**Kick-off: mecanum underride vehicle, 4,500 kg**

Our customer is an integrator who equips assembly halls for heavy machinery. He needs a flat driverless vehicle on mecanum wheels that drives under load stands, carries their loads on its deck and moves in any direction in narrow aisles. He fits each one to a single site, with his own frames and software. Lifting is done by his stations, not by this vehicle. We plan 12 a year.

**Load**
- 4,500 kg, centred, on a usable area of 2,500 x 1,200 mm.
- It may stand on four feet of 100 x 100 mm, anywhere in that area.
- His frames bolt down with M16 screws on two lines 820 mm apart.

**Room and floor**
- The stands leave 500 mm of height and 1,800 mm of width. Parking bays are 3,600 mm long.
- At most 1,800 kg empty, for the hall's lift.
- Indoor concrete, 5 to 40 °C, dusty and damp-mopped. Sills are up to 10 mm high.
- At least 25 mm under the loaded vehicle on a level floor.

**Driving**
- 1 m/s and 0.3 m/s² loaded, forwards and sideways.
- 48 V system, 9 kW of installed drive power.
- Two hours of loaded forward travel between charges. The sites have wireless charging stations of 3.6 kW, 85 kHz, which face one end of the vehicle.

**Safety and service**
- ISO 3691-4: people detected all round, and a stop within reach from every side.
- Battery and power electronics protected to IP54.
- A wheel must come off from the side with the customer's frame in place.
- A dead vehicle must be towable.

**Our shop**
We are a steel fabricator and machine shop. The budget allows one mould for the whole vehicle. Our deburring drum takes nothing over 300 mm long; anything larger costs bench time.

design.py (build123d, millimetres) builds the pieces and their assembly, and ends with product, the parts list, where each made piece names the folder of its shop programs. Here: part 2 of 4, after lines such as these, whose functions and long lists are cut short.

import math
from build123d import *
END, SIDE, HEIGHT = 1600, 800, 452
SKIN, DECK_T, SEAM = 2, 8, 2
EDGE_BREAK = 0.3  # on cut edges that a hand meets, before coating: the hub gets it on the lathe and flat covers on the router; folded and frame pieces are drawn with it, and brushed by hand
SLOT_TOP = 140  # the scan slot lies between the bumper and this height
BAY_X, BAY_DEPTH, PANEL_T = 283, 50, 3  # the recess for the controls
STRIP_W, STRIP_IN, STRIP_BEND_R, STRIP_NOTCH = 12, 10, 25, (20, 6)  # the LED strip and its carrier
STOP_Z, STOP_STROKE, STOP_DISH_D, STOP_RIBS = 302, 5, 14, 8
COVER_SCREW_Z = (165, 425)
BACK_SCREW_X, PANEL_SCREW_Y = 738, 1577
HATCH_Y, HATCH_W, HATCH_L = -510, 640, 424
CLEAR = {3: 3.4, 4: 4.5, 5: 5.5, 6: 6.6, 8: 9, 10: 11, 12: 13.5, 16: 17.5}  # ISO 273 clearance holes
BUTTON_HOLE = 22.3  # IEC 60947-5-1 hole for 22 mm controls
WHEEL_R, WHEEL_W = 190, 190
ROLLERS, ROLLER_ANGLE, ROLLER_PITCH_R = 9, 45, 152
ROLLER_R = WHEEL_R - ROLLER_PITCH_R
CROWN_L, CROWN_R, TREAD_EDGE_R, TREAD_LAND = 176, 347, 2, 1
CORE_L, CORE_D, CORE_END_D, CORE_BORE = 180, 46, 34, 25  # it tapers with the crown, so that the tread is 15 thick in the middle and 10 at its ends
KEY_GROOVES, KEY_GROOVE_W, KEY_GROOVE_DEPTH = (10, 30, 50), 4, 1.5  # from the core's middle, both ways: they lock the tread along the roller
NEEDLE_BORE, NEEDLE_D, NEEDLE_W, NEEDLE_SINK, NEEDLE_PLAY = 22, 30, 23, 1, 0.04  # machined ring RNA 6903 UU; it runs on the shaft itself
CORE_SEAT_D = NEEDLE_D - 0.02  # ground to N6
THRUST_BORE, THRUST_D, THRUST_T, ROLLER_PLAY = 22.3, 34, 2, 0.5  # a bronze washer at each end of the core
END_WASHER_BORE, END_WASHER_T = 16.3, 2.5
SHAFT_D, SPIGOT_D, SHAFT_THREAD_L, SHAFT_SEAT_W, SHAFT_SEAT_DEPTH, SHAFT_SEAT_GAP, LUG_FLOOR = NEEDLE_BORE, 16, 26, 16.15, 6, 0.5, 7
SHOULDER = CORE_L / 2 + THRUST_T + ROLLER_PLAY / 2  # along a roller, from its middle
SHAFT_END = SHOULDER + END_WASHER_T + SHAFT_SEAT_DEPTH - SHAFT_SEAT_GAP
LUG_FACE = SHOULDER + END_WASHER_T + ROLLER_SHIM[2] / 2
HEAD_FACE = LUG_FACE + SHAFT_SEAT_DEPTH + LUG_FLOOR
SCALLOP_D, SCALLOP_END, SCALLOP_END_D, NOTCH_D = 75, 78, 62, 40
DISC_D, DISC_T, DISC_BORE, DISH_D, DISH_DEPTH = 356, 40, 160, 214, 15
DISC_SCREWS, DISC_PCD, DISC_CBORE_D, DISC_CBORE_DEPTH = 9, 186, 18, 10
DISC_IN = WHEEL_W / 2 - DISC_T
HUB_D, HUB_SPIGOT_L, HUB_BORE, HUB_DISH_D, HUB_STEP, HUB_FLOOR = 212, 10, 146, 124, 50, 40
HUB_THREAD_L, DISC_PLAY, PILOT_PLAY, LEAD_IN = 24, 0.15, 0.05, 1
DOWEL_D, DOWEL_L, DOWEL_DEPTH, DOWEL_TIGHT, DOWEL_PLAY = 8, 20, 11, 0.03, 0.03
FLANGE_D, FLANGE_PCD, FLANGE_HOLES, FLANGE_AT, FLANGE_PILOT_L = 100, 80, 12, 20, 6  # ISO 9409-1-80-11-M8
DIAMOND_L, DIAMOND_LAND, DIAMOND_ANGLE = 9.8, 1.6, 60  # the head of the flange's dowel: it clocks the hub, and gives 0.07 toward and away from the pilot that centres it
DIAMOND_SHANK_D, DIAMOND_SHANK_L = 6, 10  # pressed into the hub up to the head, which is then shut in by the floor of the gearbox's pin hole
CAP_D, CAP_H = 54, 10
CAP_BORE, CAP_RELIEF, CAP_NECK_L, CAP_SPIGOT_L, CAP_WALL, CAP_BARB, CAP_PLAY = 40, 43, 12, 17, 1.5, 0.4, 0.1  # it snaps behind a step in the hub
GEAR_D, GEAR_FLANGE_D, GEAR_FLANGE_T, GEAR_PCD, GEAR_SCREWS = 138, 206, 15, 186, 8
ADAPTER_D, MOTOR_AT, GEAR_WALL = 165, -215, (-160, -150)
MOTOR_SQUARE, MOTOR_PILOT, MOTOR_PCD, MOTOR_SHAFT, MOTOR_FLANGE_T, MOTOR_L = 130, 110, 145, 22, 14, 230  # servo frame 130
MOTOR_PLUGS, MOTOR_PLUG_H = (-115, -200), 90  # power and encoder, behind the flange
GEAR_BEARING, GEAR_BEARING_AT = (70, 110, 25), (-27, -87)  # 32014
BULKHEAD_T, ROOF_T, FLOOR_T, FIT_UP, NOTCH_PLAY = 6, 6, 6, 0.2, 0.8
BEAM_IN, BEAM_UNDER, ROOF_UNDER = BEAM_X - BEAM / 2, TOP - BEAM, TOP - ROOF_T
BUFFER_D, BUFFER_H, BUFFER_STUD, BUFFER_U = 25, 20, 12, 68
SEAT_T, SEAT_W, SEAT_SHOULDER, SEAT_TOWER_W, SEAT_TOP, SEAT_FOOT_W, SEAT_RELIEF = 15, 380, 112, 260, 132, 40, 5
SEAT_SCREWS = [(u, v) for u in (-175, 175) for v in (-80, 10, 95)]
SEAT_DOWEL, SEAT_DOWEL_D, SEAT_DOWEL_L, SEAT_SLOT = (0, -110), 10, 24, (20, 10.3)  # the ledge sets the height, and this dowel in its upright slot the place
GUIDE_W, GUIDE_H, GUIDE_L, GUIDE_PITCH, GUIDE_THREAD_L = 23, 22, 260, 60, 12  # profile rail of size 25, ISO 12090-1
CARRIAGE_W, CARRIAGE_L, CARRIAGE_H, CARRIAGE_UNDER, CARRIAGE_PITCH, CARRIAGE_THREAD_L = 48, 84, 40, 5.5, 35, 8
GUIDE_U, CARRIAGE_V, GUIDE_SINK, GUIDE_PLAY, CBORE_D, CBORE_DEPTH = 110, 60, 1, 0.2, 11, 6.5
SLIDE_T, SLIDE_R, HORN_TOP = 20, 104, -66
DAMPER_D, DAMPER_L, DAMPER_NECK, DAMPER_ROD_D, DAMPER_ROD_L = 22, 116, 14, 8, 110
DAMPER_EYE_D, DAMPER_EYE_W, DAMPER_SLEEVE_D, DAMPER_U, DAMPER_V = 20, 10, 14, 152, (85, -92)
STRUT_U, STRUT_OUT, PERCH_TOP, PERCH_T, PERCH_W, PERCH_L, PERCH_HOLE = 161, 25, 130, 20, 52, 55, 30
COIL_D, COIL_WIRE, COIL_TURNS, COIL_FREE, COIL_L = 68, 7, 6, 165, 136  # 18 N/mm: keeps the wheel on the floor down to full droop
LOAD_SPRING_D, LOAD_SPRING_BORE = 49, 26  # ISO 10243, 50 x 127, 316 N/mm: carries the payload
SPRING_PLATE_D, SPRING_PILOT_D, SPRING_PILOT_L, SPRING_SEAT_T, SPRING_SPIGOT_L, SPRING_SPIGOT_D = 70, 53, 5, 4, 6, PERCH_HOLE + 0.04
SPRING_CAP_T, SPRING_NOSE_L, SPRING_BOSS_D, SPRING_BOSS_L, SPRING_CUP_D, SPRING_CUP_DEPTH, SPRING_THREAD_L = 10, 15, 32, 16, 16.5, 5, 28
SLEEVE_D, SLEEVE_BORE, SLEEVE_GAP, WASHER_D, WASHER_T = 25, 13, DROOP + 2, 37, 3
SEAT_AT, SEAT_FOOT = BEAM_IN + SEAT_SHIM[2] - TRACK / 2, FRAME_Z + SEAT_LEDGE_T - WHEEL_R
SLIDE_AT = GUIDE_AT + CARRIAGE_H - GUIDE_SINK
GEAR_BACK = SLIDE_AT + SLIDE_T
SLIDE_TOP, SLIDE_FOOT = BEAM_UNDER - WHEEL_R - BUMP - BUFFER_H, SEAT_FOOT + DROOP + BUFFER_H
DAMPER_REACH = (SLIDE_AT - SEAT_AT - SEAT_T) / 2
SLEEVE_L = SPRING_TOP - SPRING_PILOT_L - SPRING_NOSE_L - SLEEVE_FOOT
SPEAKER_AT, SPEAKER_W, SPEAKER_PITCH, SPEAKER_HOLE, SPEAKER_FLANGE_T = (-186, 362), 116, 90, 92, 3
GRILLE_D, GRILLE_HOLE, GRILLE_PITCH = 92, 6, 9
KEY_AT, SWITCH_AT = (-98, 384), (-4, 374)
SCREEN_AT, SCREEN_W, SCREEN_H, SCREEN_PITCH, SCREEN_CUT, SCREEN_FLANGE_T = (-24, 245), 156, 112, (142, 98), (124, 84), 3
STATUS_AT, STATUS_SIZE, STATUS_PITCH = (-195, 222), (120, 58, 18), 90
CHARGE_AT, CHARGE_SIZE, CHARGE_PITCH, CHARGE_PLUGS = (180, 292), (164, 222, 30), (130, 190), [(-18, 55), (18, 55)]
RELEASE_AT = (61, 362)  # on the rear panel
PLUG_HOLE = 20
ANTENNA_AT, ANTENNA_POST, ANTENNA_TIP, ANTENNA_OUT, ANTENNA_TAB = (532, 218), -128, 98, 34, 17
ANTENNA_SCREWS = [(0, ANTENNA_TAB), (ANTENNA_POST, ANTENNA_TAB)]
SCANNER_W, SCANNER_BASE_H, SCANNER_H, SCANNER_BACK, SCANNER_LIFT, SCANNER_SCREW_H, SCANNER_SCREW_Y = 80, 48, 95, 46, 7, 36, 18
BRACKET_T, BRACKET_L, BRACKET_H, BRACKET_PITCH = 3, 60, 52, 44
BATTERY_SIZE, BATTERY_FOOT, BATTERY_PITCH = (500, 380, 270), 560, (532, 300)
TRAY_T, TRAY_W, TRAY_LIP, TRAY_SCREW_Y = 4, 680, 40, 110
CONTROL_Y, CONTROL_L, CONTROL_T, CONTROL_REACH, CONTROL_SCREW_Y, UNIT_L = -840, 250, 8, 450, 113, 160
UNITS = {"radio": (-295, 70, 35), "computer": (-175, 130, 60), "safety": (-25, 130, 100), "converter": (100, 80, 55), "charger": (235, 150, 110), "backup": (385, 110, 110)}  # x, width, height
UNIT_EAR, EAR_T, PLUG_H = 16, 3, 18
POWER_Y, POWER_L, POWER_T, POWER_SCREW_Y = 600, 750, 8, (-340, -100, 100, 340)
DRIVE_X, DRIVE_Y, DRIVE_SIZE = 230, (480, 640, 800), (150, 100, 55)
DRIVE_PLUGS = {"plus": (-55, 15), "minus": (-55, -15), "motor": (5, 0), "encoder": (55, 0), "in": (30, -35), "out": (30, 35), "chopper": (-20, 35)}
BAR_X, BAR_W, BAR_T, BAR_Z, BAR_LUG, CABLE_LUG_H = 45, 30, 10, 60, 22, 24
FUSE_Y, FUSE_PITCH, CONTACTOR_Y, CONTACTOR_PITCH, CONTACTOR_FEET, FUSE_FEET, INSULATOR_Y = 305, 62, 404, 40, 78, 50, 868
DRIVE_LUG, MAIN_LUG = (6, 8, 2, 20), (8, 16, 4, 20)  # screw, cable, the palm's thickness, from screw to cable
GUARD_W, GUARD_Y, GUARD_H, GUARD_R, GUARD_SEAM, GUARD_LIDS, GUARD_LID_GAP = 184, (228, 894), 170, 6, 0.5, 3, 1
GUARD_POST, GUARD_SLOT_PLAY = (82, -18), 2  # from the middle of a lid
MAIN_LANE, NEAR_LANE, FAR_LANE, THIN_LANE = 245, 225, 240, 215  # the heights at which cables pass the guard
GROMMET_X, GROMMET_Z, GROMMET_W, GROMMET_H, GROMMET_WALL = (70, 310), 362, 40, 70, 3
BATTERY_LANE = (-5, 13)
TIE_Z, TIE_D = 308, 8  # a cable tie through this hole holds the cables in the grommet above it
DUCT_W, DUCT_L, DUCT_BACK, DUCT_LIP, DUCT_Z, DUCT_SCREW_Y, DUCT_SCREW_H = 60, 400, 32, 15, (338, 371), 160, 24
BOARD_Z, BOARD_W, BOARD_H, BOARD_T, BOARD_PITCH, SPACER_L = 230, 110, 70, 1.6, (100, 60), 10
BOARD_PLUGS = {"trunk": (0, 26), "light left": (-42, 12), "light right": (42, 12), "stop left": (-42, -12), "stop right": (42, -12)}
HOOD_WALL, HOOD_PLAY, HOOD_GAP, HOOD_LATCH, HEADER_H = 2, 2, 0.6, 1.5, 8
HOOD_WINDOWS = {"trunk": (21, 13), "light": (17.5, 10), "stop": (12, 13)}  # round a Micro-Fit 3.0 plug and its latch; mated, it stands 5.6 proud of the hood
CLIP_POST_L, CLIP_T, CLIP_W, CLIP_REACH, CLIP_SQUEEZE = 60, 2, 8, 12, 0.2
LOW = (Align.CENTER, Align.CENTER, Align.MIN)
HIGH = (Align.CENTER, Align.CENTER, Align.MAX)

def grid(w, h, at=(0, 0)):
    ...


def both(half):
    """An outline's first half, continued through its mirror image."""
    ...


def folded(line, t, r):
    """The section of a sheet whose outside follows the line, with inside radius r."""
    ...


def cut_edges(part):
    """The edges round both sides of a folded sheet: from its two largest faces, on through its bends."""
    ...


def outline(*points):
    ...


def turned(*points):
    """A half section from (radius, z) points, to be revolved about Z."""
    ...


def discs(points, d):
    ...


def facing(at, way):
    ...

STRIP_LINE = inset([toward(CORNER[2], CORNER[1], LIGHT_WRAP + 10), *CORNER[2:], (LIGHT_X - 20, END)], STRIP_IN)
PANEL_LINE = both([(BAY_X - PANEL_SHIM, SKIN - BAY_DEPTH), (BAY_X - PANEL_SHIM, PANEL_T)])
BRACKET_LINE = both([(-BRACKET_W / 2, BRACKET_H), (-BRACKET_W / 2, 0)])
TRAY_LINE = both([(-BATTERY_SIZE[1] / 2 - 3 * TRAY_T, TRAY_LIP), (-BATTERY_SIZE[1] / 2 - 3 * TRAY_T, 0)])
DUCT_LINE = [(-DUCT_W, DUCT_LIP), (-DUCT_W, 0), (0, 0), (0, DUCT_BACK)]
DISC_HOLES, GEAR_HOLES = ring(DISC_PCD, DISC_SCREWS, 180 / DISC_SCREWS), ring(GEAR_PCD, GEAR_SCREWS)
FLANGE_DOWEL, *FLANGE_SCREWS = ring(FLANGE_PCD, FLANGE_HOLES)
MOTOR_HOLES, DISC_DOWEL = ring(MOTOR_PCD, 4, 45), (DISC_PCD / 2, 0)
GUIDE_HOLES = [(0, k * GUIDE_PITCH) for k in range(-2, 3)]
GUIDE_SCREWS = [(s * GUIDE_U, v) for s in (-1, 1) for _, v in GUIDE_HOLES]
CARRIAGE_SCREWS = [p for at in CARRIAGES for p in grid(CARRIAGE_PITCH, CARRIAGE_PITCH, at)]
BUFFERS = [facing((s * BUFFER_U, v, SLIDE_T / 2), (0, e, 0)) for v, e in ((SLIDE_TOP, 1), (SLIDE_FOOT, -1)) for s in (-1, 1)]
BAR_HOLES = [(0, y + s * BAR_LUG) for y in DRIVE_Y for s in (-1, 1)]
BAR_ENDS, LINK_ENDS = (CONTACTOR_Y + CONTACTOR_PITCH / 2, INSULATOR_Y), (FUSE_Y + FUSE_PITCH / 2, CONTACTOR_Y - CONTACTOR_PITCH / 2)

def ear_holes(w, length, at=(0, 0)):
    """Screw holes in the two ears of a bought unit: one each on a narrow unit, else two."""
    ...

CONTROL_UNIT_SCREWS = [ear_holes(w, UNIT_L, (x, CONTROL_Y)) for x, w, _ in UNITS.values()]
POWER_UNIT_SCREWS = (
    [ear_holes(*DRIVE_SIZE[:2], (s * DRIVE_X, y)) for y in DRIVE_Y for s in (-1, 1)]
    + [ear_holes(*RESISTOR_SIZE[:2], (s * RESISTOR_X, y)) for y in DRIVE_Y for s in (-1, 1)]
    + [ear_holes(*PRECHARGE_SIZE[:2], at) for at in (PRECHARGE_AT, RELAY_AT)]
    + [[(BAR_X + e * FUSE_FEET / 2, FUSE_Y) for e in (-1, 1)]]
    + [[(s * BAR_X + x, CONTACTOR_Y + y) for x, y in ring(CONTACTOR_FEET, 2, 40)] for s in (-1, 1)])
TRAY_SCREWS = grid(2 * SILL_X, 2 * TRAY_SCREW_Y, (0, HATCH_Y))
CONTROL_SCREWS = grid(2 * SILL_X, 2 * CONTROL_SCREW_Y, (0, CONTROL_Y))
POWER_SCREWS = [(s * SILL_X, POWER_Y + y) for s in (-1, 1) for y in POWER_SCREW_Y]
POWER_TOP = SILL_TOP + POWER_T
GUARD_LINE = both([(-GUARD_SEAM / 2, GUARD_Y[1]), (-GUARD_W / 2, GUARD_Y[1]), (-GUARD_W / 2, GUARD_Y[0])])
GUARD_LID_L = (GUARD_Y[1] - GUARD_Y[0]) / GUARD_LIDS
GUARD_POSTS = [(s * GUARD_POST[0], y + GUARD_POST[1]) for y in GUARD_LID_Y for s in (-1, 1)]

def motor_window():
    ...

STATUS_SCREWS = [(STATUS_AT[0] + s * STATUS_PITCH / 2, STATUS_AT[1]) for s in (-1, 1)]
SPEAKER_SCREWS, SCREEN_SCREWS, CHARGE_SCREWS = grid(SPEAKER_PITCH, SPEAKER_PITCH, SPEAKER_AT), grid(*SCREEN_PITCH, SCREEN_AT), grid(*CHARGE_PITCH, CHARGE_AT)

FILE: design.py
def make_end_panel(controls=False, brushed=True):  # the other one closes the far end and carries the brake release socket
    """Its face is y = 0 and looks toward -y."""
    with BuildPart() as panel:
        extrude(Plane.XY.offset(SLOT_TOP) * folded(PANEL_LINE, PANEL_T, PANEL_T), ROOF_UNDER - 1 - SLOT_TOP, dir=(0, 0, 1))
        with Locations(*[facing((0, END - BAY_DEPTH - PANEL_SCREW_Y, z), (1, 0, 0)) for z in COVER_SCREW_Z]):
            Hole(CLEAR[6] / 2)
        with BuildSketch(Plane.XZ):
            add(discs([KEY_AT, SWITCH_AT] if controls else [RELEASE_AT], BUTTON_HOLE))
            if controls:
                add(discs([SPEAKER_AT], SPEAKER_HOLE))
                add(discs([STATUS_AT], PLUG_HOLE))
                with Locations(CHARGE_AT):  # one slot for both of the coil's cores: their alternating current would heat steel between them
                    SlotCenterPoint((0, CHARGE_PLUGS[1][1]), CHARGE_PLUGS[1], PLUG_HOLE)
                add(discs(SPEAKER_SCREWS + SCREEN_SCREWS + STATUS_SCREWS + CHARGE_SCREWS, CLEAR[4]))
                with Locations(SCREEN_AT):
                    RectangleRounded(*SCREEN_CUT, 3)
        extrude(amount=-PANEL_T, mode=Mode.SUBTRACT)
        if brushed:
            chamfer(cut_edges(panel.part), EDGE_BREAK)
    return panel.part


def make_control_panel(brushed=True):
    return make_end_panel(controls=True, brushed=brushed)


def make_grille():
    rows = range(-6, 7)
    lattice = [((i + j % 2 / 2) * GRILLE_PITCH, j * GRILLE_PITCH * math.sin(math.radians(60))) for i in rows for j in rows]
    with BuildPart() as grille:
        with BuildSketch():
            RectangleRounded(SPEAKER_W, SPEAKER_W, 14)
            add(discs([p for p in lattice if math.hypot(*p) <= (GRILLE_D - GRILLE_HOLE) / 2], GRILLE_HOLE), mode=Mode.SUBTRACT)
        extrude(amount=SKIN)
        with GridLocations(SPEAKER_PITCH, SPEAKER_PITCH, 2, 2):
            Hole(CLEAR[4] / 2)
    return grille.part


def make_scanner_bracket():
    with BuildPart() as bracket:
        extrude(folded(BRACKET_LINE, BRACKET_T, BRACKET_T), BRACKET_L / 2, both=True)
        with Locations(*[facing((0, SCANNER_LIFT + SCANNER_SCREW_H, s * SCANNER_SCREW_Y), (1, 0, 0)) for s in (-1, 1)]):
            Hole(CLEAR[5] / 2)
        with Locations(*[facing((s * BRACKET_PITCH / 2, 0, 0), (0, 1, 0)) for s in (-1, 1)]):
            Hole(CLEAR[6] / 2)
    return bracket.part


# ================================================================ mecanum wheel, z along the axle
def roller_place(hand, k=0):
    """Roller k of a wheel of that hand (1 or -1), with z along the roller and x away from the axle."""
    return Rot(0, 0, 360 * k / ROLLERS) * Pos(ROLLER_PITCH_R, 0, 0) * Rot(-hand * ROLLER_ANGLE, 0, 0)


def open_slot(width):
    """A round-bottomed slot that is open toward the rim, so that a roller drops in."""
    with BuildSketch() as slot:
        Circle(width / 2)
        Rectangle(ROLLER_R + 10, width, align=(Align.MIN, Align.CENTER))
    return slot.sketch


def make_wheel_disc(hand):
    """Where notches and roller seats run out through the rim and the faces, the edges are deburred by hand, 0.2 to 0.5, before it is anodised."""
    out, rim, bore, dish = WHEEL_W / 2, DISC_D / 2, DISC_BORE / 2, DISH_D / 2
    with BuildPart() as disc:
        revolve(turned((bore + LEAD_IN, DISC_IN), (rim, DISC_IN), (rim, out - LEAD_IN), (rim - LEAD_IN, out), (dish + LEAD_IN, out), (dish, out - LEAD_IN),
                       (dish, out - DISH_DEPTH), (bore, out - DISH_DEPTH), (bore, DISC_IN + LEAD_IN)), Axis.Z)
        places = [roller_place(hand, k) for k in range(ROLLERS)]
        for width, floor in ((SCALLOP_D, SCALLOP_END), (SCALLOP_END_D, LUG_FACE), (SHAFT_SEAT_W, LUG_FACE + SHAFT_SEAT_DEPTH)):
            extrude([(p * Pos(0, 0, floor) * open_slot(width)).face() for p in places], -floor, mode=Mode.SUBTRACT)
        extrude([(p * Pos(0, 0, HEAD_FACE) * open_slot(NOTCH_D)).face() for p in places], 2 * DISC_T, mode=Mode.SUBTRACT)
        with Locations(*[p * Pos(0, 0, HEAD_FACE) for p in places]):
            Hole(CLEAR[10] / 2, HEAD_FACE - LUG_FACE)
        with Locations(*[(x, y, out - DISH_DEPTH) for x, y in DISC_HOLES]):
            CounterBoreHole(CLEAR[10] / 2, DISC_CBORE_D / 2, DISC_CBORE_DEPTH)
        with Locations(DISC_DOWEL):
            Hole((DOWEL_D + DOWEL_PLAY) / 2)
    return disc.part


def make_hub():
    end, spigot, c = DISC_IN + HUB_SPIGOT_L, (DISC_BORE - DISC_PLAY) / 2, LEAD_IN
    rim, bore, dish, pilot, cap, web = HUB_D / 2, HUB_BORE / 2, HUB_DISH_D / 2, FLANGE_D / 2, CAP_BORE / 2, FLANGE_AT - FLANGE_PILOT_L
    outside = [(spigot - c, end), (spigot, end - c), (spigot, DISC_IN), (rim - c, DISC_IN), (rim, DISC_IN - c)]
    with BuildPart() as hub:
        revolve(turned(*outside, *[(r, -z) for r, z in reversed(outside)], (bore + c, -end), (bore, c - end), (bore, web), (pilot + c, web), (pilot, web + c),
                       (pilot, FLANGE_AT), (CAP_RELIEF / 2, FLANGE_AT), (CAP_RELIEF / 2, HUB_FLOOR - CAP_NECK_L), (cap, HUB_FLOOR - CAP_NECK_L),
                       (cap, HUB_FLOOR - c), (cap + c, HUB_FLOOR), (dish, HUB_FLOOR), (dish, HUB_STEP - EDGE_BREAK), (dish + EDGE_BREAK, HUB_STEP),
                       (bore, HUB_STEP), (bore, end - c), (bore + c, end)), Axis.Z)
        with Locations(*[(x, y, s * DISC_IN) for x, y in DISC_HOLES for s in (-1, 1)]):
            Hole(10 / 2, HUB_THREAD_L)
        with Locations(*[(*DISC_DOWEL, s * DISC_IN) for s in (-1, 1)]):
            Hole((DOWEL_D - DOWEL_TIGHT) / 2, DOWEL_DEPTH)
        with Locations(*FLANGE_SCREWS):
            Hole(CLEAR[8] / 2)
        with Locations(FLANGE_DOWEL):
            Hole((DIAMOND_SHANK_D - DOWEL_TIGHT) / 2)
    return hub.part


def make_hub_cap():
    neck, barb, catch = (CAP_BORE - CAP_PLAY) / 2, CAP_BORE / 2 + CAP_BARB, -CAP_NECK_L - CAP_PLAY
    with BuildPart() as cap:
        revolve(turned((0, 0), (neck - CAP_WALL, 0), (neck - CAP_WALL, -CAP_SPIGOT_L), (barb - LEAD_IN, -CAP_SPIGOT_L), (barb, catch - LEAD_IN), (barb, catch), (neck, catch), (neck, 0),
                       (CAP_D / 2, 0), (CAP_D / 2, CAP_H - LEAD_IN), (CAP_D / 2 - LEAD_IN, CAP_H), (0, CAP_H)), Axis.Z)
    return cap.part


TREAD_END_R = ROLLER_R - CROWN_R + math.sqrt(CROWN_R**2 - (CROWN_L / 2) ** 2)
BEARING_SEAT = CORE_L / 2 - NEEDLE_SINK - NEEDLE_W
CORE_CROWN_R = (CORE_L**2 + (CORE_D - CORE_END_D) ** 2) / (4 * (CORE_D - CORE_END_D))


def barrel(middle_r, end_r):
    """The half section of a crowned barrel as long as a core."""
    with BuildSketch(Plane.XZ) as section:
        with BuildLine():
            ThreePointArc((end_r, -CORE_L / 2), (middle_r, 0), (end_r, CORE_L / 2))
            Polyline((end_r, CORE_L / 2), (0, CORE_L / 2), (0, -CORE_L / 2), (end_r, -CORE_L / 2))
        make_face()
    return section.sketch


def tread_section():
    """The crown ends in a rounded edge, and a flank that slopes out to the core's end: the load stays off the edge of the bond."""
    foot = CORE_END_D / 2 + TREAD_LAND
    with BuildSketch(Plane.XZ) as section:
        with BuildLine():
            ThreePointArc((TREAD_END_R, -CROWN_L / 2), (ROLLER_R, 0), (TREAD_END_R, CROWN_L / 2))
            Polyline((TREAD_END_R, CROWN_L / 2), (foot, CORE_L / 2), (0, CORE_L / 2), (0, -CORE_L / 2), (foot, -CORE_L / 2), (TREAD_END_R, -CROWN_L / 2))
        make_face()
        fillet(section.vertices().group_by(Axis.X)[-1], TREAD_EDGE_R)
    return section.sketch


def core_diameter(z):
    return CORE_D - 2 * (CORE_CROWN_R - math.sqrt(CORE_CROWN_R**2 - z**2))


def groove_diameter(z):
    return round(core_diameter(z) - 2 * KEY_GROOVE_DEPTH, 1)


def core_section():
    """The face that core and tread share: a barrel with its key grooves."""
    with BuildSketch(Plane.XZ) as section:
        add(Plane.XZ.to_local_coords(barrel(CORE_D / 2, CORE_END_D / 2)))
        with Locations(*[(groove_diameter(z) / 2, s * z) for z in KEY_GROOVES for s in (-1, 1)]):
            Rectangle(CORE_D, KEY_GROOVE_W, align=(Align.MIN, Align.CENTER), mode=Mode.SUBTRACT)
    return section.sketch


def make_roller_tread():
    with BuildPart() as tread:
        revolve(tread_section(), Axis.Z)
        revolve(core_section(), Axis.Z, mode=Mode.SUBTRACT)
    return tread.part


def make_roller_core():
    """A sealed needle bearing is pressed home on the shoulder in each end. The end faces pass the drive force to the thrust washers."""
    r, end = CORE_SEAT_D / 2, CORE_L / 2
    seat = [(CORE_BORE / 2, BEARING_SEAT), (r, BEARING_SEAT), (r, end - 0.5), (r + 0.5, end), (0, end)]
    with BuildPart() as core:
        revolve(core_section(), Axis.Z)
        revolve(turned(*seat, *[(r, -z) for r, z in reversed(seat)]), Axis.Z, mode=Mode.SUBTRACT)
    return core.part


def make_roller_shaft():
    """The screws draw its shoulders and the end washers against the lugs, so the shoulders alone set the roller's play. The spigots stop short of their seats' floors."""
    r, spigot = SHAFT_D / 2, SPIGOT_D / 2
    half = [(r, SHOULDER - 0.5), (r - 0.5, SHOULDER), (spigot, SHOULDER), (spigot, SHAFT_END - 0.5), (spigot - 0.5, SHAFT_END), (0, SHAFT_END)]
    with BuildPart() as shaft:
        revolve(turned(*half, *[(r, -z) for r, z in reversed(half)]), Axis.Z)
        with Locations((0, 0, SHAFT_END), (0, 0, -SHAFT_END)):
            Hole(10 / 2, SHAFT_THREAD_L)
    return shaft.part


def make_end_washer():
    """The hard face that a thrust washer runs on; it backs all of it."""
    return make_tube(THRUST_D, END_WASHER_BORE, END_WASHER_T)


# ================================================================ suspension
def make_seat_base():
    """Carries the two rails. It stands on two feet, clear of the ledge's weld, and its shoulders pass under the spring pads."""
    side, foot, tower = SEAT_W / 2, SEAT_W / 2 - SEAT_FOOT_W, SEAT_TOWER_W / 2
    with BuildPart() as base:
        with BuildSketch():
            add(outline(*both([(foot, SEAT_FOOT + SEAT_RELIEF), (foot, SEAT_FOOT), (side, SEAT_FOOT), (side, SEAT_SHOULDER), (tower, SEAT_SHOULDER), (tower, SEAT_TOP)])))
            add(motor_window(), mode=Mode.SUBTRACT)
        extrude(amount=SEAT_T)
        with Locations((0, 0, SEAT_T)), GridLocations(2 * GUIDE_U, 0, 2, 1):
            Box(GUIDE_W + GUIDE_PLAY, 2 * GUIDE_L, GUIDE_SINK, align=HIGH, mode=Mode.SUBTRACT)
        with Locations(*[facing((u, v, 0), (0, 0, -1)) for u, v in GUIDE_SCREWS]):
            CounterBoreHole(CLEAR[6] / 2, CBORE_D / 2, CBORE_DEPTH)
        with Locations(*SEAT_SCREWS):
            Hole(12 / 2)
        with Locations((DAMPER_U, DAMPER_V[0])):
            Hole(8 / 2)
        with Locations(SEAT_DOWEL):
            Hole((SEAT_DOWEL_D - DOWEL_TIGHT) / 2)
    return base.part


def make_slide_plate():
    """Takes the gearbox on one face and four carriages on the other, so that the overhung wheel's twist passes through no weld. Its horns carry the perches."""
    side, horn = GUIDE_U + CARRIAGE_W / 2, SEAT_W / 2
    with BuildPart() as slide:
        with BuildSketch() as plan:
            add(outline(*both([(horn, SLIDE_FOOT), (horn, HORN_TOP), (side, HORN_TOP), (side, SLIDE_TOP)])))
            fillet(plan.vertices().filter_by(lambda p: abs(p.X) == horn and p.Y == SLIDE_FOOT), 10)
            Circle(SLIDE_R)
        extrude(amount=SLIDE_T)
        with GridLocations(2 * GUIDE_U, 0, 2, 1):
            Box(CARRIAGE_W + 2 * GUIDE_PLAY, 2 * GUIDE_L, GUIDE_SINK, align=LOW, mode=Mode.SUBTRACT)
        with Locations((0, 0, SLIDE_T)):
            CounterSinkHole(ADAPTER_D / 2, ADAPTER_D / 2 + LEAD_IN, counter_sink_angle=90)
            with Locations(*CARRIAGE_SCREWS):
                CounterBoreHole(CLEAR[6] / 2, CBORE_D / 2, CBORE_DEPTH)
        with Locations(*GEAR_HOLES):
            Hole(10 / 2)
        with Locations((DAMPER_U, DAMPER_V[1])):
            Hole(8 / 2)
        with Locations(*BUFFERS):
            Hole(6 / 2, BUFFER_STUD + 2)
    return slide.part


def make_spring_perch():
    with BuildPart() as perch:
        with Locations((0, STRUT_OUT)):
            Box(PERCH_W, PERCH_L, PERCH_T, align=(Align.CENTER, Align.MAX, Align.MAX))
        fillet(perch.edges().filter_by(Axis.Z).group_by(Axis.Y)[0], 15)
        Hole(PERCH_HOLE / 2)
    return perch.part


def make_spring_seat():
    """Pressed into a perch. It centres the coil spring, and the load spring stands on its pilot."""
    bore, spigot, rim, pilot, top = LOAD_SPRING_BORE / 2, SPRING_SPIGOT_D / 2, SPRING_PLATE_D / 2, SPRING_PILOT_D / 2, SPRING_SEAT_T + SPRING_PILOT_L
    with BuildPart() as seat:
        revolve(turned((bore, -SPRING_SPIGOT_L), (spigot - 0.5, -SPRING_SPIGOT_L), (spigot, 0.5 - SPRING_SPIGOT_L), (spigot, 0), (rim, 0), (rim, SPRING_SEAT_T),
                       (pilot, SPRING_SEAT_T), (pilot, top - LEAD_IN), (pilot - LEAD_IN, top), (bore, top)), Axis.Z)
    return seat.part


def make_spring_cap():
    """Centres both springs. The limit screw draws it down on the sleeve, so that the strut is captive on the bench; the adjuster bears in its cup."""
    nose, pilot, rim, boss = SLEEVE_D / 2, SPRING_PILOT_D / 2, SPRING_PLATE_D / 2, SPRING_BOSS_D / 2
    tip, top = -SPRING_PILOT_L - SPRING_NOSE_L, SPRING_CAP_T + SPRING_BOSS_L
    with BuildPart() as cap:
        revolve(turned((0, tip), (nose - LEAD_IN, tip), (nose, tip + LEAD_IN), (nose, -SPRING_PILOT_L), (pilot - LEAD_IN, -SPRING_PILOT_L), (pilot, LEAD_IN - SPRING_PILOT_L), (pilot, 0),
                       (rim, 0), (rim, SPRING_CAP_T), (boss, SPRING_CAP_T), (boss, top - LEAD_IN), (boss - LEAD_IN, top), (0, top)), Axis.Z)
        with Locations((0, 0, top)):
            Hole(SPRING_CUP_D / 2, SPRING_CUP_DEPTH)
        with Locations((0, 0, tip)):
            Hole(12 / 2, SPRING_THREAD_L)
    return cap.part


def make_tube(outside, bore, length):
    with BuildPart() as tube:
        Cylinder(outside / 2, length, align=LOW)
        Hole(bore / 2)
    return tube.part


def make_coil_spring():
    return make_tube(COIL_D, COIL_D - 2 * COIL_WIRE, COIL_L)


def make_spring_sleeve():
    """Guides the load spring."""
    with BuildPart() as sleeve:
        add(make_tube(SLEEVE_D, SLEEVE_BORE, SLEEVE_L))
        chamfer(sleeve.edges().filter_by(GeomType.CIRCLE).group_by(SortBy.RADIUS)[-1], 0.5)
    return sleeve.part

# ================================================================ carriers for the electrics
def make_battery_tray():
    with BuildPart() as tray:
        extrude(folded(TRAY_LINE, TRAY_T, TRAY_T), TRAY_W / 2, both=True)
        with Locations(*[facing((y - HATCH_Y, 0, x), (0, 1, 0)) for x, y in TRAY_SCREWS]):
            Hole(CLEAR[6] / 2)
        with Locations(*[facing((y, 0, x), (0, 1, 0)) for x, y in grid(*BATTERY_PITCH)]):
            Hole(CLEAR[8] / 2)
    return tray.part


def make_carrier_plate(middle, length, t, screws, units, reach=TRAY_W / 2):
    with BuildPart() as plate:
        with BuildSketch():
            with Locations((-TRAY_W / 2, middle)):
                RectangleRounded(TRAY_W / 2 + reach, length, 10, align=(Align.MIN, Align.CENTER))
        extrude(amount=t)
        with Locations(*screws):
            Hole(CLEAR[6] / 2)
        with Locations(*[p for unit in units for p in unit]):
            Hole(5 / 2)
    return plate.part


def make_control_plate():
    return make_carrier_plate(CONTROL_Y, CONTROL_L, CONTROL_T, CONTROL_SCREWS, CONTROL_UNIT_SCREWS, CONTROL_REACH)


def make_drive_plate():
    """Spreads the drives' heat into the sills."""
    with BuildPart() as plate:
        add(make_carrier_plate(POWER_Y, POWER_L, POWER_T, POWER_SCREWS, POWER_UNIT_SCREWS))
        with Locations((-BAR_X, INSULATOR_Y), (BAR_X, INSULATOR_Y)):
            Hole(8 / 2)
        with Locations(*GUARD_POSTS):
            Hole(6 / 2)
    return plate.part


def make_copper_bar(ends, taps=()):
    with BuildPart() as bar:
        with BuildSketch():
            with Locations((0, sum(ends) / 2)):
                RectangleRounded(BAR_W, ends[1] - ends[0] + 26, 4)
        extrude(amount=BAR_T)
        with Locations(*[(0, y) for y in ends]):
            Hole(CLEAR[8] / 2)
        for tap in taps:
            with Locations(tap):
                Hole(6 / 2)
    return bar.part


def make_bus_bar():
    return make_copper_bar(BAR_ENDS, BAR_HOLES)


def make_fuse_link():
    return make_copper_bar(LINK_ENDS)


def make_guard_wall():
    """Fences the bars, fuses and contactors in. It stays on the drive plate: the cables are laid into its slots from above, and the lids shut them in."""
    side, top, front = GUARD_W / 2, GUARD_H, GUARD_Y[0]
    slots = [((s * (BAR_X + MAIN_LUG[3]), front, MAIN_LANE - 2 * GUARD_SLOT_PLAY), (0, 1, 0), MAIN_LUG[1]) for s in (-1, 1)]
    slots += [((s * side, y - s * BAR_LUG + DRIVE_LUG[3], NEAR_LANE), (1, 0, 0), DRIVE_LUG[1]) for s in (-1, 1) for y in DRIVE_Y]
    slots += [((x, y, THIN_LANE), (1, 0, 0), DRIVE_LUG[1]) for x, y in ((-side, CONTACTOR_Y), (side, LINK_ENDS[1]), (side, BAR_ENDS[0]))]
    with BuildPart() as wall:
        extrude(folded(GUARD_LINE, SKIN, GUARD_R), top, dir=(0, 0, 1))
        for (x, y, z), through, d in slots:
            with BuildSketch(Plane(origin=(x, y, z - POWER_TOP + top / 2), x_dir=(0, 0, 1), z_dir=through)):
                SlotCenterToCenter(top, d + GUARD_SLOT_PLAY)
            extrude(amount=2 * SKIN, both=True, mode=Mode.SUBTRACT)
    return wall.part


def make_guard_lid():
    """Lifts off after two screws, with every cable in its place."""
    with BuildPart() as lid:
        with BuildSketch():
            RectangleRounded(GUARD_W + 2 * SKIN, GUARD_LID_L - GUARD_LID_GAP, 2)
        extrude(amount=SKIN)
        with Locations(*[(s * GUARD_POST[0], GUARD_POST[1]) for s in (-1, 1)]):
            Hole(CLEAR[6] / 2)
    return lid.part


def make_duct():
    with BuildPart() as duct:
        extrude(folded(DUCT_LINE, SKIN, SKIN), DUCT_L / 2, both=True)
        with Locations(*[facing((0, DUCT_SCREW_H, s * DUCT_SCREW_Y), (1, 0, 0)) for s in (-1, 1)]):
            Hole(CLEAR[5] / 2, 2 * SKIN)
        with Locations(*[facing((x, 0, z), (0, 1, 0)) for x, z in grid(DUCT_W / 2, DUCT_L - DUCT_W, (-DUCT_W / 2, 0))]):  # for cable ties
            Hole(TIE_D / 2, 2 * SKIN)
    return duct.part


def make_nose_board():
    """Switches a nose's two light strips and chains its two stop buttons."""
    with BuildPart() as board:
        Box(BOARD_W, BOARD_H, BOARD_T, align=LOW)
        with GridLocations(*BOARD_PITCH, 2, 2):
            Hole(3.2 / 2)
    return board.part


def make_board_hood():
    """Shuts a nose board in against the bulkhead; the plugs and their latches stand out through its windows. Its inner face is z = 0."""
    w, h, deep = BOARD_W + 2 * HOOD_PLAY, BOARD_H + 2 * HOOD_PLAY, 2 * SPACER_L + BOARD_T - HOOD_GAP
    with BuildPart() as hood:
        with BuildSketch(Plane.XY.offset(HOOD_WALL)):
            RectangleRounded(w + 2 * HOOD_WALL, h + 2 * HOOD_WALL, 2 * HOOD_WALL)
        extrude(amount=-deep - HOOD_WALL)
        with BuildSketch():
            RectangleRounded(w, h, HOOD_WALL)
        extrude(amount=-deep, mode=Mode.SUBTRACT)
        with BuildSketch():
            for name, (x, y) in BOARD_PLUGS.items():
                with Locations((x, y - HOOD_LATCH)):
                    RectangleRounded(*HOOD_WINDOWS[name.split()[0]], 1)
        extrude(amount=HOOD_WALL, mode=Mode.SUBTRACT)
        with GridLocations(*BOARD_PITCH, 2, 2):
            Hole(CLEAR[3] / 2)
    return hood.part


# ================================================================ standard parts
def make_cap_screw(d, length):
    """ISO 4762."""
    head, key = {3: (5.5, 2.5), 4: (7, 3), 5: (8.5, 4), 6: (10, 5), 8: (13, 6), 10: (16, 8), 12: (18, 10)}[d]
    tip = min(0.6, 0.12 * d)
    with BuildPart() as screw:
        revolve(turned((0, -length), (d / 2 - tip, -length), (d / 2, tip - length), (d / 2, 0), (head / 2, 0), (head / 2, 0.9 * d), (head / 2 - 0.1 * d, d), (0, d)), Axis.Z)
        with BuildSketch(Plane.XY.offset(d)):
            RegularPolygon(key / 2, 6, major_radius=False)
        extrude(amount=-0.55 * d, mode=Mode.SUBTRACT)
    return screw.part


def make_button_screw(d, length):
    """ISO 7380."""
    head, key = {4: (7.6, 2.5), 5: (9.5, 3), 6: (10.5, 4)}[d]
    high, tip = 0.55 * d, min(0.6, 0.12 * d)
    with BuildPart() as screw:
        with BuildSketch(Plane.XZ):
            with BuildLine():
                Polyline((0.6 * key, high), (0, high), (0, -length), (d / 2 - tip, -length), (d / 2, tip - length), (d / 2, 0), (head / 2, 0), (head / 2, 0.15 * high))
                RadiusArc((head / 2, 0.15 * high), (0.6 * key, high), -head / 2)
            make_face()
        revolve(axis=Axis.Z)
        with BuildSketch(Plane.XY.offset(high)):
            RegularPolygon(key / 2, 6, major_radius=False)
        extrude(amount=-0.6 * high, mode=Mode.SUBTRACT)
    return screw.part


def make_dowel(d, length):
    """ISO 2338."""
    with BuildPart() as dowel:
        Cylinder(d / 2, length, align=LOW)
        chamfer(dowel.edges().filter_by(GeomType.CIRCLE), d / 10)
    return dowel.part


def make_diamond_pin():
    """Its shoulder is z = 0. The head, toward -z, is relieved to two lands that face +y and -y."""
    r, slope = (DOWEL_D - DOWEL_PLAY) / 2, math.tan(math.radians(DIAMOND_ANGLE / 2))
    waist = DIAMOND_LAND / 2 + slope * math.sqrt(r**2 - (DIAMOND_LAND / 2) ** 2)
    with BuildPart() as pin:
        Cylinder(r, DIAMOND_L, align=HIGH)
        chamfer(pin.edges().sort_by(Axis.Z)[0], LEAD_IN)
        extrude(outline((waist, 0), (0, waist / slope), (-waist, 0), (0, -waist / slope)), -DIAMOND_L, mode=Mode.INTERSECT)
        Cylinder(DIAMOND_SHANK_D / 2, DIAMOND_SHANK_L, align=LOW)
        chamfer(pin.edges().sort_by(Axis.Z)[-1], DIAMOND_SHANK_D / 10)
    return pin.part


def make_revolved(*points):
    with BuildPart() as part:
        revolve(turned(*points), Axis.Z)
    return part.part


def make_set_screw(d, length):
    """ISO 4026, M8 or M16."""
    with BuildPart() as screw:
        Cylinder(d / 2, length, align=HIGH)
        chamfer(screw.edges().filter_by(GeomType.CIRCLE), 0.6)
        with BuildSketch():
            RegularPolygon(d / 4, 6, major_radius=False)
        extrude(amount=-0.625 * d, mode=Mode.SUBTRACT)
    return screw.part


def guide_section(play=0):
    side = GUIDE_W / 2 + play
    return Plane.XZ * outline(*both([(side, 0), (side, 9), (side - 3, 12), (side - 3, 14), (side, 17), (side, GUIDE_H + play)]))


def make_guide_rail():
    with BuildPart() as rail:
        extrude(guide_section(), GUIDE_L / 2, both=True)
        with Locations(*GUIDE_HOLES):
            Hole(6 / 2, GUIDE_THREAD_L)
    return rail.part


def make_guide_carriage():
    """The rail's underside is z = 0."""
    with BuildPart() as carriage:
        with Locations((0, 0, CARRIAGE_H)):
            Box(CARRIAGE_W, CARRIAGE_L, CARRIAGE_H - CARRIAGE_UNDER, align=HIGH)
            with GridLocations(CARRIAGE_PITCH, CARRIAGE_PITCH, 2, 2):
                Hole(6 / 2, CARRIAGE_THREAD_L)
        extrude(guide_section(0.05), CARRIAGE_L, both=True, mode=Mode.SUBTRACT)
    return carriage.part


def make_buffer():
    return make_revolved((0, -BUFFER_STUD), (3, -BUFFER_STUD), (3, 0), (BUFFER_D / 2, 0), (BUFFER_D / 2, BUFFER_H - 2), (BUFFER_D / 2 - 2, BUFFER_H), (0, BUFFER_H))


def make_damper_end(rod):
    """An eye with its spacer sleeve toward -z, and that length of rod toward -y."""
    with BuildPart() as end:
        Cylinder(DAMPER_EYE_D / 2, DAMPER_EYE_W)
        Cylinder(DAMPER_SLEEVE_D / 2, DAMPER_REACH, align=HIGH)
        Cylinder(DAMPER_ROD_D / 2, rod, rotation=(90, 0, 0), align=LOW)
        Hole(8.1 / 2)
    return end.part


def make_damper_tube():
    with BuildPart() as tube:
        add(make_damper_end(DAMPER_NECK))
        with Locations(facing((0, -DAMPER_L, 0), (0, -1, 0))):
            Cylinder(DAMPER_D / 2, DAMPER_L - DAMPER_NECK, align=HIGH)
            Hole(DAMPER_ROD_D / 2 + 0.05, DAMPER_L - 2 * DAMPER_NECK)
    return tube.part


def make_cable_seal(bores):  # the split is left out
    """Two halves that close round the cables, and are pushed into a bulkhead's opening as one."""
    with BuildPart() as seal:
        with BuildSketch():
            SlotOverall(GROMMET_H + 3 * GROMMET_WALL, GROMMET_W + 3 * GROMMET_WALL, rotation=90)
        extrude(amount=BULKHEAD_T / 2 + GROMMET_WALL, both=True)
        with BuildSketch():
            SlotOverall(2 * GROMMET_H, 2 * GROMMET_W, rotation=90)
            SlotOverall(GROMMET_H + 2 * GROMMET_WALL, GROMMET_W + 2 * GROMMET_WALL, rotation=90, mode=Mode.SUBTRACT)
        extrude(amount=BULKHEAD_T / 2, both=True, mode=Mode.SUBTRACT)
        for x, y, d in bores.values():
            with Locations((x, y)):
                Hole(d / 2)
    return seal.part


def make_grommet():
    with BuildPart() as grommet:
        add(make_cable_seal({}))
        with BuildSketch():
            SlotOverall(GROMMET_H, GROMMET_W, rotation=90)
        extrude(amount=BULKHEAD_T, both=True, mode=Mode.SUBTRACT)
    return grommet.part


def make_cable_clip(d):
    """A P-clip. Its screw is at the origin, and its loop grips a cable that runs along x."""
    with BuildPart() as clip:
        with BuildSketch(Plane.YZ):
            with Locations((CLIP_REACH, 0)):
                Rectangle(CLIP_REACH + CLIP_W / 2, CLIP_T, align=(Align.MAX, Align.MIN))
            with Locations((CLIP_REACH, CLIP_T / 2)):
                Circle((d + CLIP_T) / 2)
                Circle((d - CLIP_SQUEEZE) / 2, mode=Mode.SUBTRACT)
        extrude(amount=CLIP_W / 2, both=True)
        Hole(CLEAR[4] / 2)
    return clip.part


def make_panel_nut():
    with BuildPart() as nut:
        with BuildSketch():
            RegularPolygon(27 / 2, 6, major_radius=False)
        extrude(amount=-5)
        Hole(22 / 2)
    return nut.part


def make_nut(d, across, high, insert=0):
    """ISO 10511 with its nylon insert, or the weld nut DIN 929."""
    with BuildPart() as nut:
        with BuildSketch():
            RegularPolygon(across / 2, 6, major_radius=False)
        extrude(amount=high)
        if insert:
            Cylinder(across / 2 - 0.2, high + insert, align=LOW)
        Hole(d / 2)
    return nut.part


def make_spacer(d, across, length, stud):
    """Male and female."""
    with BuildPart() as spacer:
        with BuildSketch():
            RegularPolygon(across / 2, 6, major_radius=False)
        extrude(amount=length)
        Cylinder(d / 2, stud, align=HIGH)
        with Locations((0, 0, length)):
            Hole(d / 2, 2 * d + 1)
    return spacer.part


# ================================================================ gearbox and motor, z along the axle
GEAR_FRONT, GEAR_NOSE, CARRIER_D, SUN_D = GEAR_BACK + GEAR_FLANGE_T, FLANGE_AT - 10, 100, 18
SEAL_D, SEAL_W, SEAL_TIGHT = 120, 8, 2.5
CLAMP_D, CLAMP_SLIT, CLAMP_SLIT_END, CLAMP_SCREW_L = 52, 1.5, 40, 20
CLAMP_SCREW = facing((-18, 8, MOTOR_AT + 22), (0, 1, 0))  # under its head


def make_gearbox_housing():
    race, pilot, body = GEAR_BEARING[1] / 2, (ADAPTER_D - PILOT_PLAY) / 2, GEAR_D / 2
    front, back = GEAR_BEARING_AT[0], GEAR_BEARING_AT[1] + GEAR_BEARING[2]
    with BuildPart() as housing:
        revolve(turned((MOTOR_PILOT / 2, MOTOR_AT), (pilot - 1, MOTOR_AT), (pilot - 1, SLIDE_AT - 2), (pilot, SLIDE_AT), (pilot, GEAR_BACK), (GEAR_FLANGE_D / 2, GEAR_BACK),
                       (GEAR_FLANGE_D / 2, GEAR_FRONT), (body, GEAR_FRONT), (body, GEAR_NOSE - 2), (body - 2, GEAR_NOSE),
                       (SEAL_D / 2, GEAR_NOSE), (SEAL_D / 2, GEAR_NOSE - SEAL_W), (race, GEAR_NOSE - SEAL_W), (race, front), (race - 5, front), (race - 5, back), (race, back),
                       (race, GEAR_WALL[1]), (SUN_D / 2 + 0.05, GEAR_WALL[1]), (SUN_D / 2 + 0.05, GEAR_WALL[0]), (MOTOR_PILOT / 2, GEAR_WALL[0])), Axis.Z)
        with Locations(*[(x, y, GEAR_FRONT) for x, y in GEAR_HOLES]):
            Hole(CLEAR[10] / 2, GEAR_FLANGE_T)
        with Locations(*[(x, y, MOTOR_AT) for x, y in MOTOR_HOLES]):
            Hole(8 / 2, 20)
    return housing.part


def make_gearbox_output():
    flange, journal, front, back = (FLANGE_D - PILOT_PLAY) / 2, GEAR_BEARING[0] / 2 - 0.02, GEAR_BEARING_AT[0] + GEAR_BEARING[2], GEAR_BEARING_AT[1]
    with BuildPart() as output:
        revolve(turned((0, FLANGE_AT), (flange - LEAD_IN, FLANGE_AT), (flange, FLANGE_AT - LEAD_IN), (flange, front + 0.05), (journal, front + 0.05), (journal, back - 0.05),
                       (CARRIER_D / 2, back - 0.05), (CARRIER_D / 2, GEAR_WALL[1] + 3), (SUN_D / 2 + 1, GEAR_WALL[1] + 3), (SUN_D / 2 + 1, back - 10), (0, back - 10)), Axis.Z)
        with Locations(*[(x, y, FLANGE_AT) for x, y in FLANGE_SCREWS]):
            Hole(8 / 2, 18)
        with Locations((*FLANGE_DOWEL, FLANGE_AT)):
            Hole(DOWEL_D / 2, DOWEL_L / 2)
    return output.part


def make_gearbox_seal():
    """Shaft seal DIN 3760, 100 x 120; the lip is drawn free, smaller than the flange that it presses on."""
    seat, heel, lip = SEAL_D / 2, FLANGE_D / 2 + 2, (FLANGE_D - SEAL_TIGHT) / 2
    return make_revolved((seat, 0), (seat, SEAL_W), (heel, SEAL_W), (lip, SEAL_W / 2), (lip, SEAL_W / 4), (heel, 0))


def motor_shaft_section():
    """22 mm with a 6 x 6 key, DIN 6885."""
    with BuildSketch() as section:
        Circle(MOTOR_SHAFT / 2)
        Rectangle(MOTOR_SHAFT / 2 + 2.5, 6, align=(Align.MIN, Align.CENTER))
    return section.sketch


def make_gearbox_input():
    """The sun shaft, with a slit and keyed hub that clamps the motor's shaft."""
    with BuildPart() as sun:
        revolve(turned((0, MOTOR_AT + 8), (CLAMP_D / 2, MOTOR_AT + 8), (CLAMP_D / 2, GEAR_WALL[0] - 0.1), (SUN_D / 2, GEAR_WALL[0] - 0.1), (SUN_D / 2, GEAR_BEARING_AT[1] - 11), (0, GEAR_BEARING_AT[1] - 11)), Axis.Z)
        extrude(Plane.XY.offset(MOTOR_AT) * motor_shaft_section(), 51, mode=Mode.SUBTRACT)
        with Locations((0, 0, MOTOR_AT)):
            Box(CLAMP_D, CLAMP_SLIT, CLAMP_SLIT_END, align=(Align.MAX, Align.CENTER, Align.MIN), mode=Mode.SUBTRACT)
        with Locations(CLAMP_SCREW):
            Hole(6 / 2)
            Hole(CLEAR[6] / 2, CLAMP_SCREW.position.Y)
            Cylinder(11 / 2, CLAMP_D, align=LOW, mode=Mode.SUBTRACT)
    return sun.part


def make_motor_stator():
    """Case, winding and end shields; its flange face is z = 0 and its plugs point to +x."""
    shaft = MOTOR_SHAFT / 2 + 0.03
    with BuildPart() as motor:
        with BuildSketch():
            RectangleRounded(MOTOR_SQUARE, MOTOR_SQUARE, 12)
        extrude(amount=-MOTOR_FLANGE_T)
        with BuildSketch(Plane.XY.offset(-MOTOR_FLANGE_T)):
            RegularPolygon(62, 8, major_radius=False, rotation=22.5)
        extrude(amount=MOTOR_FLANGE_T - 180)
        with Locations((0, 0, -180)):
            Cylinder(50, MOTOR_L - 180, align=HIGH)
        Cylinder((MOTOR_PILOT - PILOT_PLAY) / 2, 5, align=LOW)
        for z, d in zip(MOTOR_PLUGS, (26, 18)):
            with Locations(facing((45, 0, z), (1, 0, 0))):
                Cylinder(d / 2, MOTOR_PLUG_H - 45, align=LOW)
        revolve(turned((0, 5), (shaft, 5), (shaft, -20), (34, -20), (34, -125), (shaft, -125), (shaft, -140), (50, -140), (50, -175), (shaft, -175), (shaft, -185),
                       (40, -185), (40, 4 - MOTOR_L), (0, 4 - MOTOR_L)), Axis.Z, mode=Mode.SUBTRACT)
        with Locations(*MOTOR_HOLES):
            Hole(CLEAR[8] / 2, MOTOR_FLANGE_T)
    return motor.part


def make_motor_rotor():
    shaft = MOTOR_SHAFT / 2
    with BuildPart() as rotor:
        revolve(turned((0, 10), (shaft, 10), (shaft, -20.1), (33, -20.1), (33, -124.9), (shaft, -124.9), (shaft, -215), (0, -215)), Axis.Z)
        extrude(Plane.XY.offset(10) * motor_shaft_section(), 40)
    return rotor.part


# ================================================================ controls and sensors, z out of the face that carries them
def make_stop_body():
    return make_revolved((0, -40), (6, -40), (6, -30), (11, -30), (11, 0), (15, 0), (15, 14), (8, 14), (8, 4), (0, 4))


def make_stop_head():
    with BuildPart() as head:
        revolve(turned((0, 4 + STOP_STROKE), (7.95, 4 + STOP_STROKE), (7.95, 14 + STOP_STROKE), (13.5, 14 + STOP_STROKE), (13.5, 30), (15.5, 32), (15.5, 45), (0, 45)), Axis.Z)
        fillet(head.edges().filter_by(GeomType.CIRCLE).sort_by(Axis.Z)[-1], 5)
        with Locations((0, 0, 45)):
            Hole(STOP_DISH_D / 2, 0.5)
        with Locations((0, 0, 33)), PolarLocations(15.5, STOP_RIBS):  # ribs to twist it free by
            Cylinder(1, 6, align=LOW)
    return head.part


def make_key_switch():
    with BuildPart() as switch:
        revolve(turned((0, -40), (6, -40), (6, -30), (11, -30), (11, 0), (18, 0), (18, 12), (10, 12), (10, 26), (0, 26)), Axis.Z)
        with BuildSketch(Plane.XY.offset(12)):
            RectangleRounded(32, 36, 5)
        extrude(amount=4)
        with Locations((0, 0, 16)), GridLocations(23, 27, 2, 2):  # the flange's screw heads
            Cylinder(2.5, 1.5, align=LOW)
    return switch.part


def make_key():
    with BuildPart() as key:
        with BuildSketch(Plane.YZ):
            with Locations((0, 37.5)):
                RectangleRounded(32, 23, 9)
        extrude(amount=3, both=True)
    return key.part


def make_rotary_switch():
    return make_revolved((0, -40), (6, -40), (6, -30), (11, -30), (11, 0), (23, 0), (23, 8), (21, 12), (0, 12))


def make_rotary_grip():
    with BuildPart() as grip:
        with BuildSketch(Plane.XY.offset(12)):
            SlotOverall(38, 18, rotation=90)
        extrude(amount=8)
    return grip.part


def make_release_socket():
    return make_revolved((0, -40), (6, -40), (6, -30), (11, -30), (11, 0), (15, 0), (15, 12), (13, 14), (0, 14))


def make_speaker():
    with BuildPart() as speaker:
        with BuildSketch():
            RectangleRounded(SPEAKER_W, SPEAKER_W, 14)
        extrude(amount=SPEAKER_FLANGE_T)
        revolve(turned((0, 0), (45, 0), (45, -6), (26, -22), (26, -40), (0, -40)), Axis.Z)
        revolve(turned((0, -12), (12, -15), (42, SPEAKER_FLANGE_T), (0, SPEAKER_FLANGE_T)), Axis.Z, mode=Mode.SUBTRACT)
        with GridLocations(SPEAKER_PITCH, SPEAKER_PITCH, 2, 2):
            Hole(CLEAR[4] / 2)
    return speaker.part


GLASS, GLASS_AT = (100, 60, 1), (0, 5, 9)


def make_touch_screen():
    with BuildPart() as screen:
        with BuildSketch():
            RectangleRounded(SCREEN_W, SCREEN_H, 6)
        extrude(amount=SCREEN_FLANGE_T)
        with BuildSketch():
            RectangleRounded(132, 100, 5)
        extrude(amount=11)
        chamfer(screen.edges().group_by(Axis.Z)[-1], 2)
        with BuildSketch():
            RectangleRounded(SCREEN_CUT[0] - 2, SCREEN_CUT[1] - 2, 3)
        extrude(amount=-32)
        with Locations(GLASS_AT):
            Box(*GLASS[:2], 3, align=LOW, mode=Mode.SUBTRACT)
        with Locations((0, -38, 10)):
            Box(28, 11, 2, align=LOW, mode=Mode.SUBTRACT)
        with GridLocations(*SCREEN_PITCH, 2, 2):
            Hole(CLEAR[4] / 2)
    return screen.part


def make_screen_glass():
    with BuildPart() as glass:
        Box(*GLASS, align=LOW)
    return glass.part


def make_status_display():
    w, h, deep = STATUS_SIZE
    with BuildPart() as display:
        with BuildSketch():
            RectangleRounded(w, h, 4)
        extrude(amount=deep)
        Cylinder(7, 15, align=HIGH)
        for y, high in ((5, 18), (-17, 11)):  # a row of lamps over a row of keys
            with Locations((0, y, deep)), GridLocations(22, 0, 5, 1):
                Box(17, high, 2, mode=Mode.SUBTRACT)
        with GridLocations(STATUS_PITCH, 0, 2, 1):
            Hole(4 / 2, 10)
    return display.part


def make_charging_pad():
    w, h, deep = CHARGE_SIZE
    with BuildPart() as pad:
        with BuildSketch():
            RectangleRounded(w, h, 3)
        extrude(amount=deep)
        chamfer(pad.edges().group_by(Axis.Z)[-1], 1)
        with Locations(*CHARGE_PLUGS):
            Cylinder(9, 15, align=HIGH)
        with Locations(*[facing((s * w / 2, h / 2 - 12, 17), (s, 0, 0)) for s in (-1, 1)]):  # its lid's screw heads
            Cylinder(3.5, 2, align=LOW)
        with Locations((30 - w / 2, 17 - h / 2, deep)):  # its lamp
            Hole(4, 1.5)
        with GridLocations(*CHARGE_PITCH, 2, 2):
            Hole(4 / 2, 10)
    return pad.part


def make_antenna():
    """A rod on a feed post and an earth post, with a flat web between them."""
    with BuildPart() as antenna:
        with BuildSketch():
            with Locations((ANTENNA_POST / 2, 0)):
                SlotCenterToCenter(-ANTENNA_POST, 16)
            with Locations(*[(x, y / 2) for x, y in ANTENNA_SCREWS]):
                SlotCenterToCenter(ANTENNA_TAB, 20, rotation=90)
        extrude(amount=3)
        with Locations((0, 0), (ANTENNA_POST, 0)):
            Cylinder(5, ANTENNA_OUT, align=LOW)
        Box(-ANTENNA_POST, 3, ANTENNA_OUT, align=(Align.MAX, Align.CENTER, Align.MIN))
        Cylinder(5, 12, align=HIGH)
        for start, length, d in ((ANTENNA_POST - 6, 6 - ANTENNA_POST, 12), (-9, 18, 16), (0, ANTENNA_TIP, 8)):
            with Locations(facing((start, 0, ANTENNA_OUT), (1, 0, 0))):
                Cylinder(d / 2, length, align=LOW)
        with Locations(*ANTENNA_SCREWS):
            Hole(CLEAR[4] / 2, 3)
    return antenna.part


SCANNER_SHELL = (19, 25)  # the joint frame between the scanner's base and its body


def make_scanner():
    """It stands on z = 0 and looks toward -y."""
    with BuildPart() as scanner:
        with BuildSketch():
            RectangleRounded(SCANNER_W, SCANNER_W, 5)
        extrude(amount=SCANNER_BASE_H)
        revolve(turned((0, SCANNER_BASE_H), (36, SCANNER_BASE_H), (36, SCANNER_BASE_H + 6), (33, SCANNER_BASE_H + 6), (27, SCANNER_H - 18), (27, SCANNER_H), (0, SCANNER_H)), Axis.Z)
        with Locations(facing((0, SCANNER_W / 2, 20), (0, 1, 0))):
            Cylinder(7, 12, align=LOW)
        with BuildSketch(Plane.XZ.offset(SCANNER_W / 2)):  # display, memory card flap and service port
            with Locations((0, 37)):
                Rectangle(26, 13)
            with Locations((27, 37)):
                Rectangle(17, 17)
            with Locations((-28, 33)):
                Circle(5)
        extrude(amount=-1, mode=Mode.SUBTRACT)
        with Locations(*[facing((s * SCANNER_W / 2, e * SCANNER_SCREW_Y, SCANNER_SCREW_H), (s, 0, 0)) for s in (-1, 1) for e in (-1, 1)]):
            Hole(5 / 2, 10)
        add(make_scanner_frame(), mode=Mode.SUBTRACT)
    return scanner.part


def make_scanner_frame():
    with BuildPart() as frame:
        with BuildSketch(Plane.XY.offset(SCANNER_SHELL[0])):
            RectangleRounded(SCANNER_W, SCANNER_W, 5)
            with Locations((0, 3)):
                Rectangle(SCANNER_W - 10, SCANNER_W, mode=Mode.SUBTRACT)
        extrude(amount=SCANNER_SHELL[1] - SCANNER_SHELL[0])
    return frame.part


def make_light_strip():
    with BuildPart() as strip:
        extrude(folded(STRIP_LINE, SKIN, STRIP_BEND_R + SKIN), STRIP_W / 2, both=True)
    return strip.part


# ================================================================ electrical units, each on z = 0
def make_unit(w, length, h, plugs):
    """A case with two mounting ears, and keyed plugs on its lid."""
    with BuildPart() as unit:
        Box(w, length + 2 * UNIT_EAR, EAR_T, align=LOW)
        Box(w, length, h, align=LOW)
        chamfer(unit.edges().group_by(Axis.Z)[-1], 2)
        with Locations(*[(x, y, h) for x, y in plugs]):
            Box(14, 14, PLUG_H, align=LOW)
        with Locations(*ear_holes(w, length)):
            Hole(CLEAR[5] / 2)
    return unit.part


UNIT_PLUGS = {
    "safety": {"supply": (45, 0), "computer": (-45, 0), "bus": (45, 60), "rear scanner": (15, 40), "rear trunk": (-45, 20), "coil 1": (-30, 40), "coil 2": (-15, 60),
               "precharge": (15, 60), "battery": (0, 10), "trunk": (45, -55), "key": (-15, -55), "scanner": (-45, -55)},
    "computer": {"safety": (45, 0), "radio": (-45, 0), "battery": (0, 0), "screen": (40, -55), "status": (0, -55), "speaker": (-40, -55)},
    "radio": {"computer": (0, 0), "antenna": (0, -55)},
    "converter": {"in": (5, 22), "out": (0, -10), "backup": (0, -70)},
    "backup": {"converter": (0, -70)},
    "charger": {"plus": (-30, 20), "minus": (-65, 20), "battery": (-65, 60), "pad 1": (-30, -40), "pad 2": (-65, -40)}}
BATTERY_PLUGS = {"plus": (GROMMET_X[0] + BATTERY_LANE[0], 120), "minus": (-GROMMET_X[0] - BATTERY_LANE[0], 120), "switch": (61, -150), "auxiliary": (105, -150),
                 "charge plus": (205, -150), "charge minus": (170, -150), "charger": (138, -150), "safety": (-25, -150), "computer": (-175, -150)}
PRECHARGE_PLUGS, RELAY_PLUGS, RESISTOR_PLUG = {"in": (0, -20), "out": (0, 20)}, {"coil": (0, -22), "in": (0, 0), "out": (0, 22)}, (0, DRIVE_PLUGS["chopper"][1])
CHARGER_FINS_AT, FINS, FIN_PITCH, FIN_GAP, FIN_H = 28, 9, 10, 7, 95


def make_control_unit(name):
    _, w, h = UNITS[name]
    return make_unit(w, UNIT_L, h, UNIT_PLUGS[name].values())


def make_charger():
    """Beside its plugs, its case is a finned heat sink."""
    with BuildPart() as charger:
        add(make_control_unit("charger"))
        with Locations((CHARGER_FINS_AT, 0, UNITS["charger"][2])), GridLocations(FIN_PITCH, 0, FINS, 1):
            Box(FIN_GAP, 2 * UNIT_L, FIN_H, align=HIGH, mode=Mode.SUBTRACT)
    return charger.part
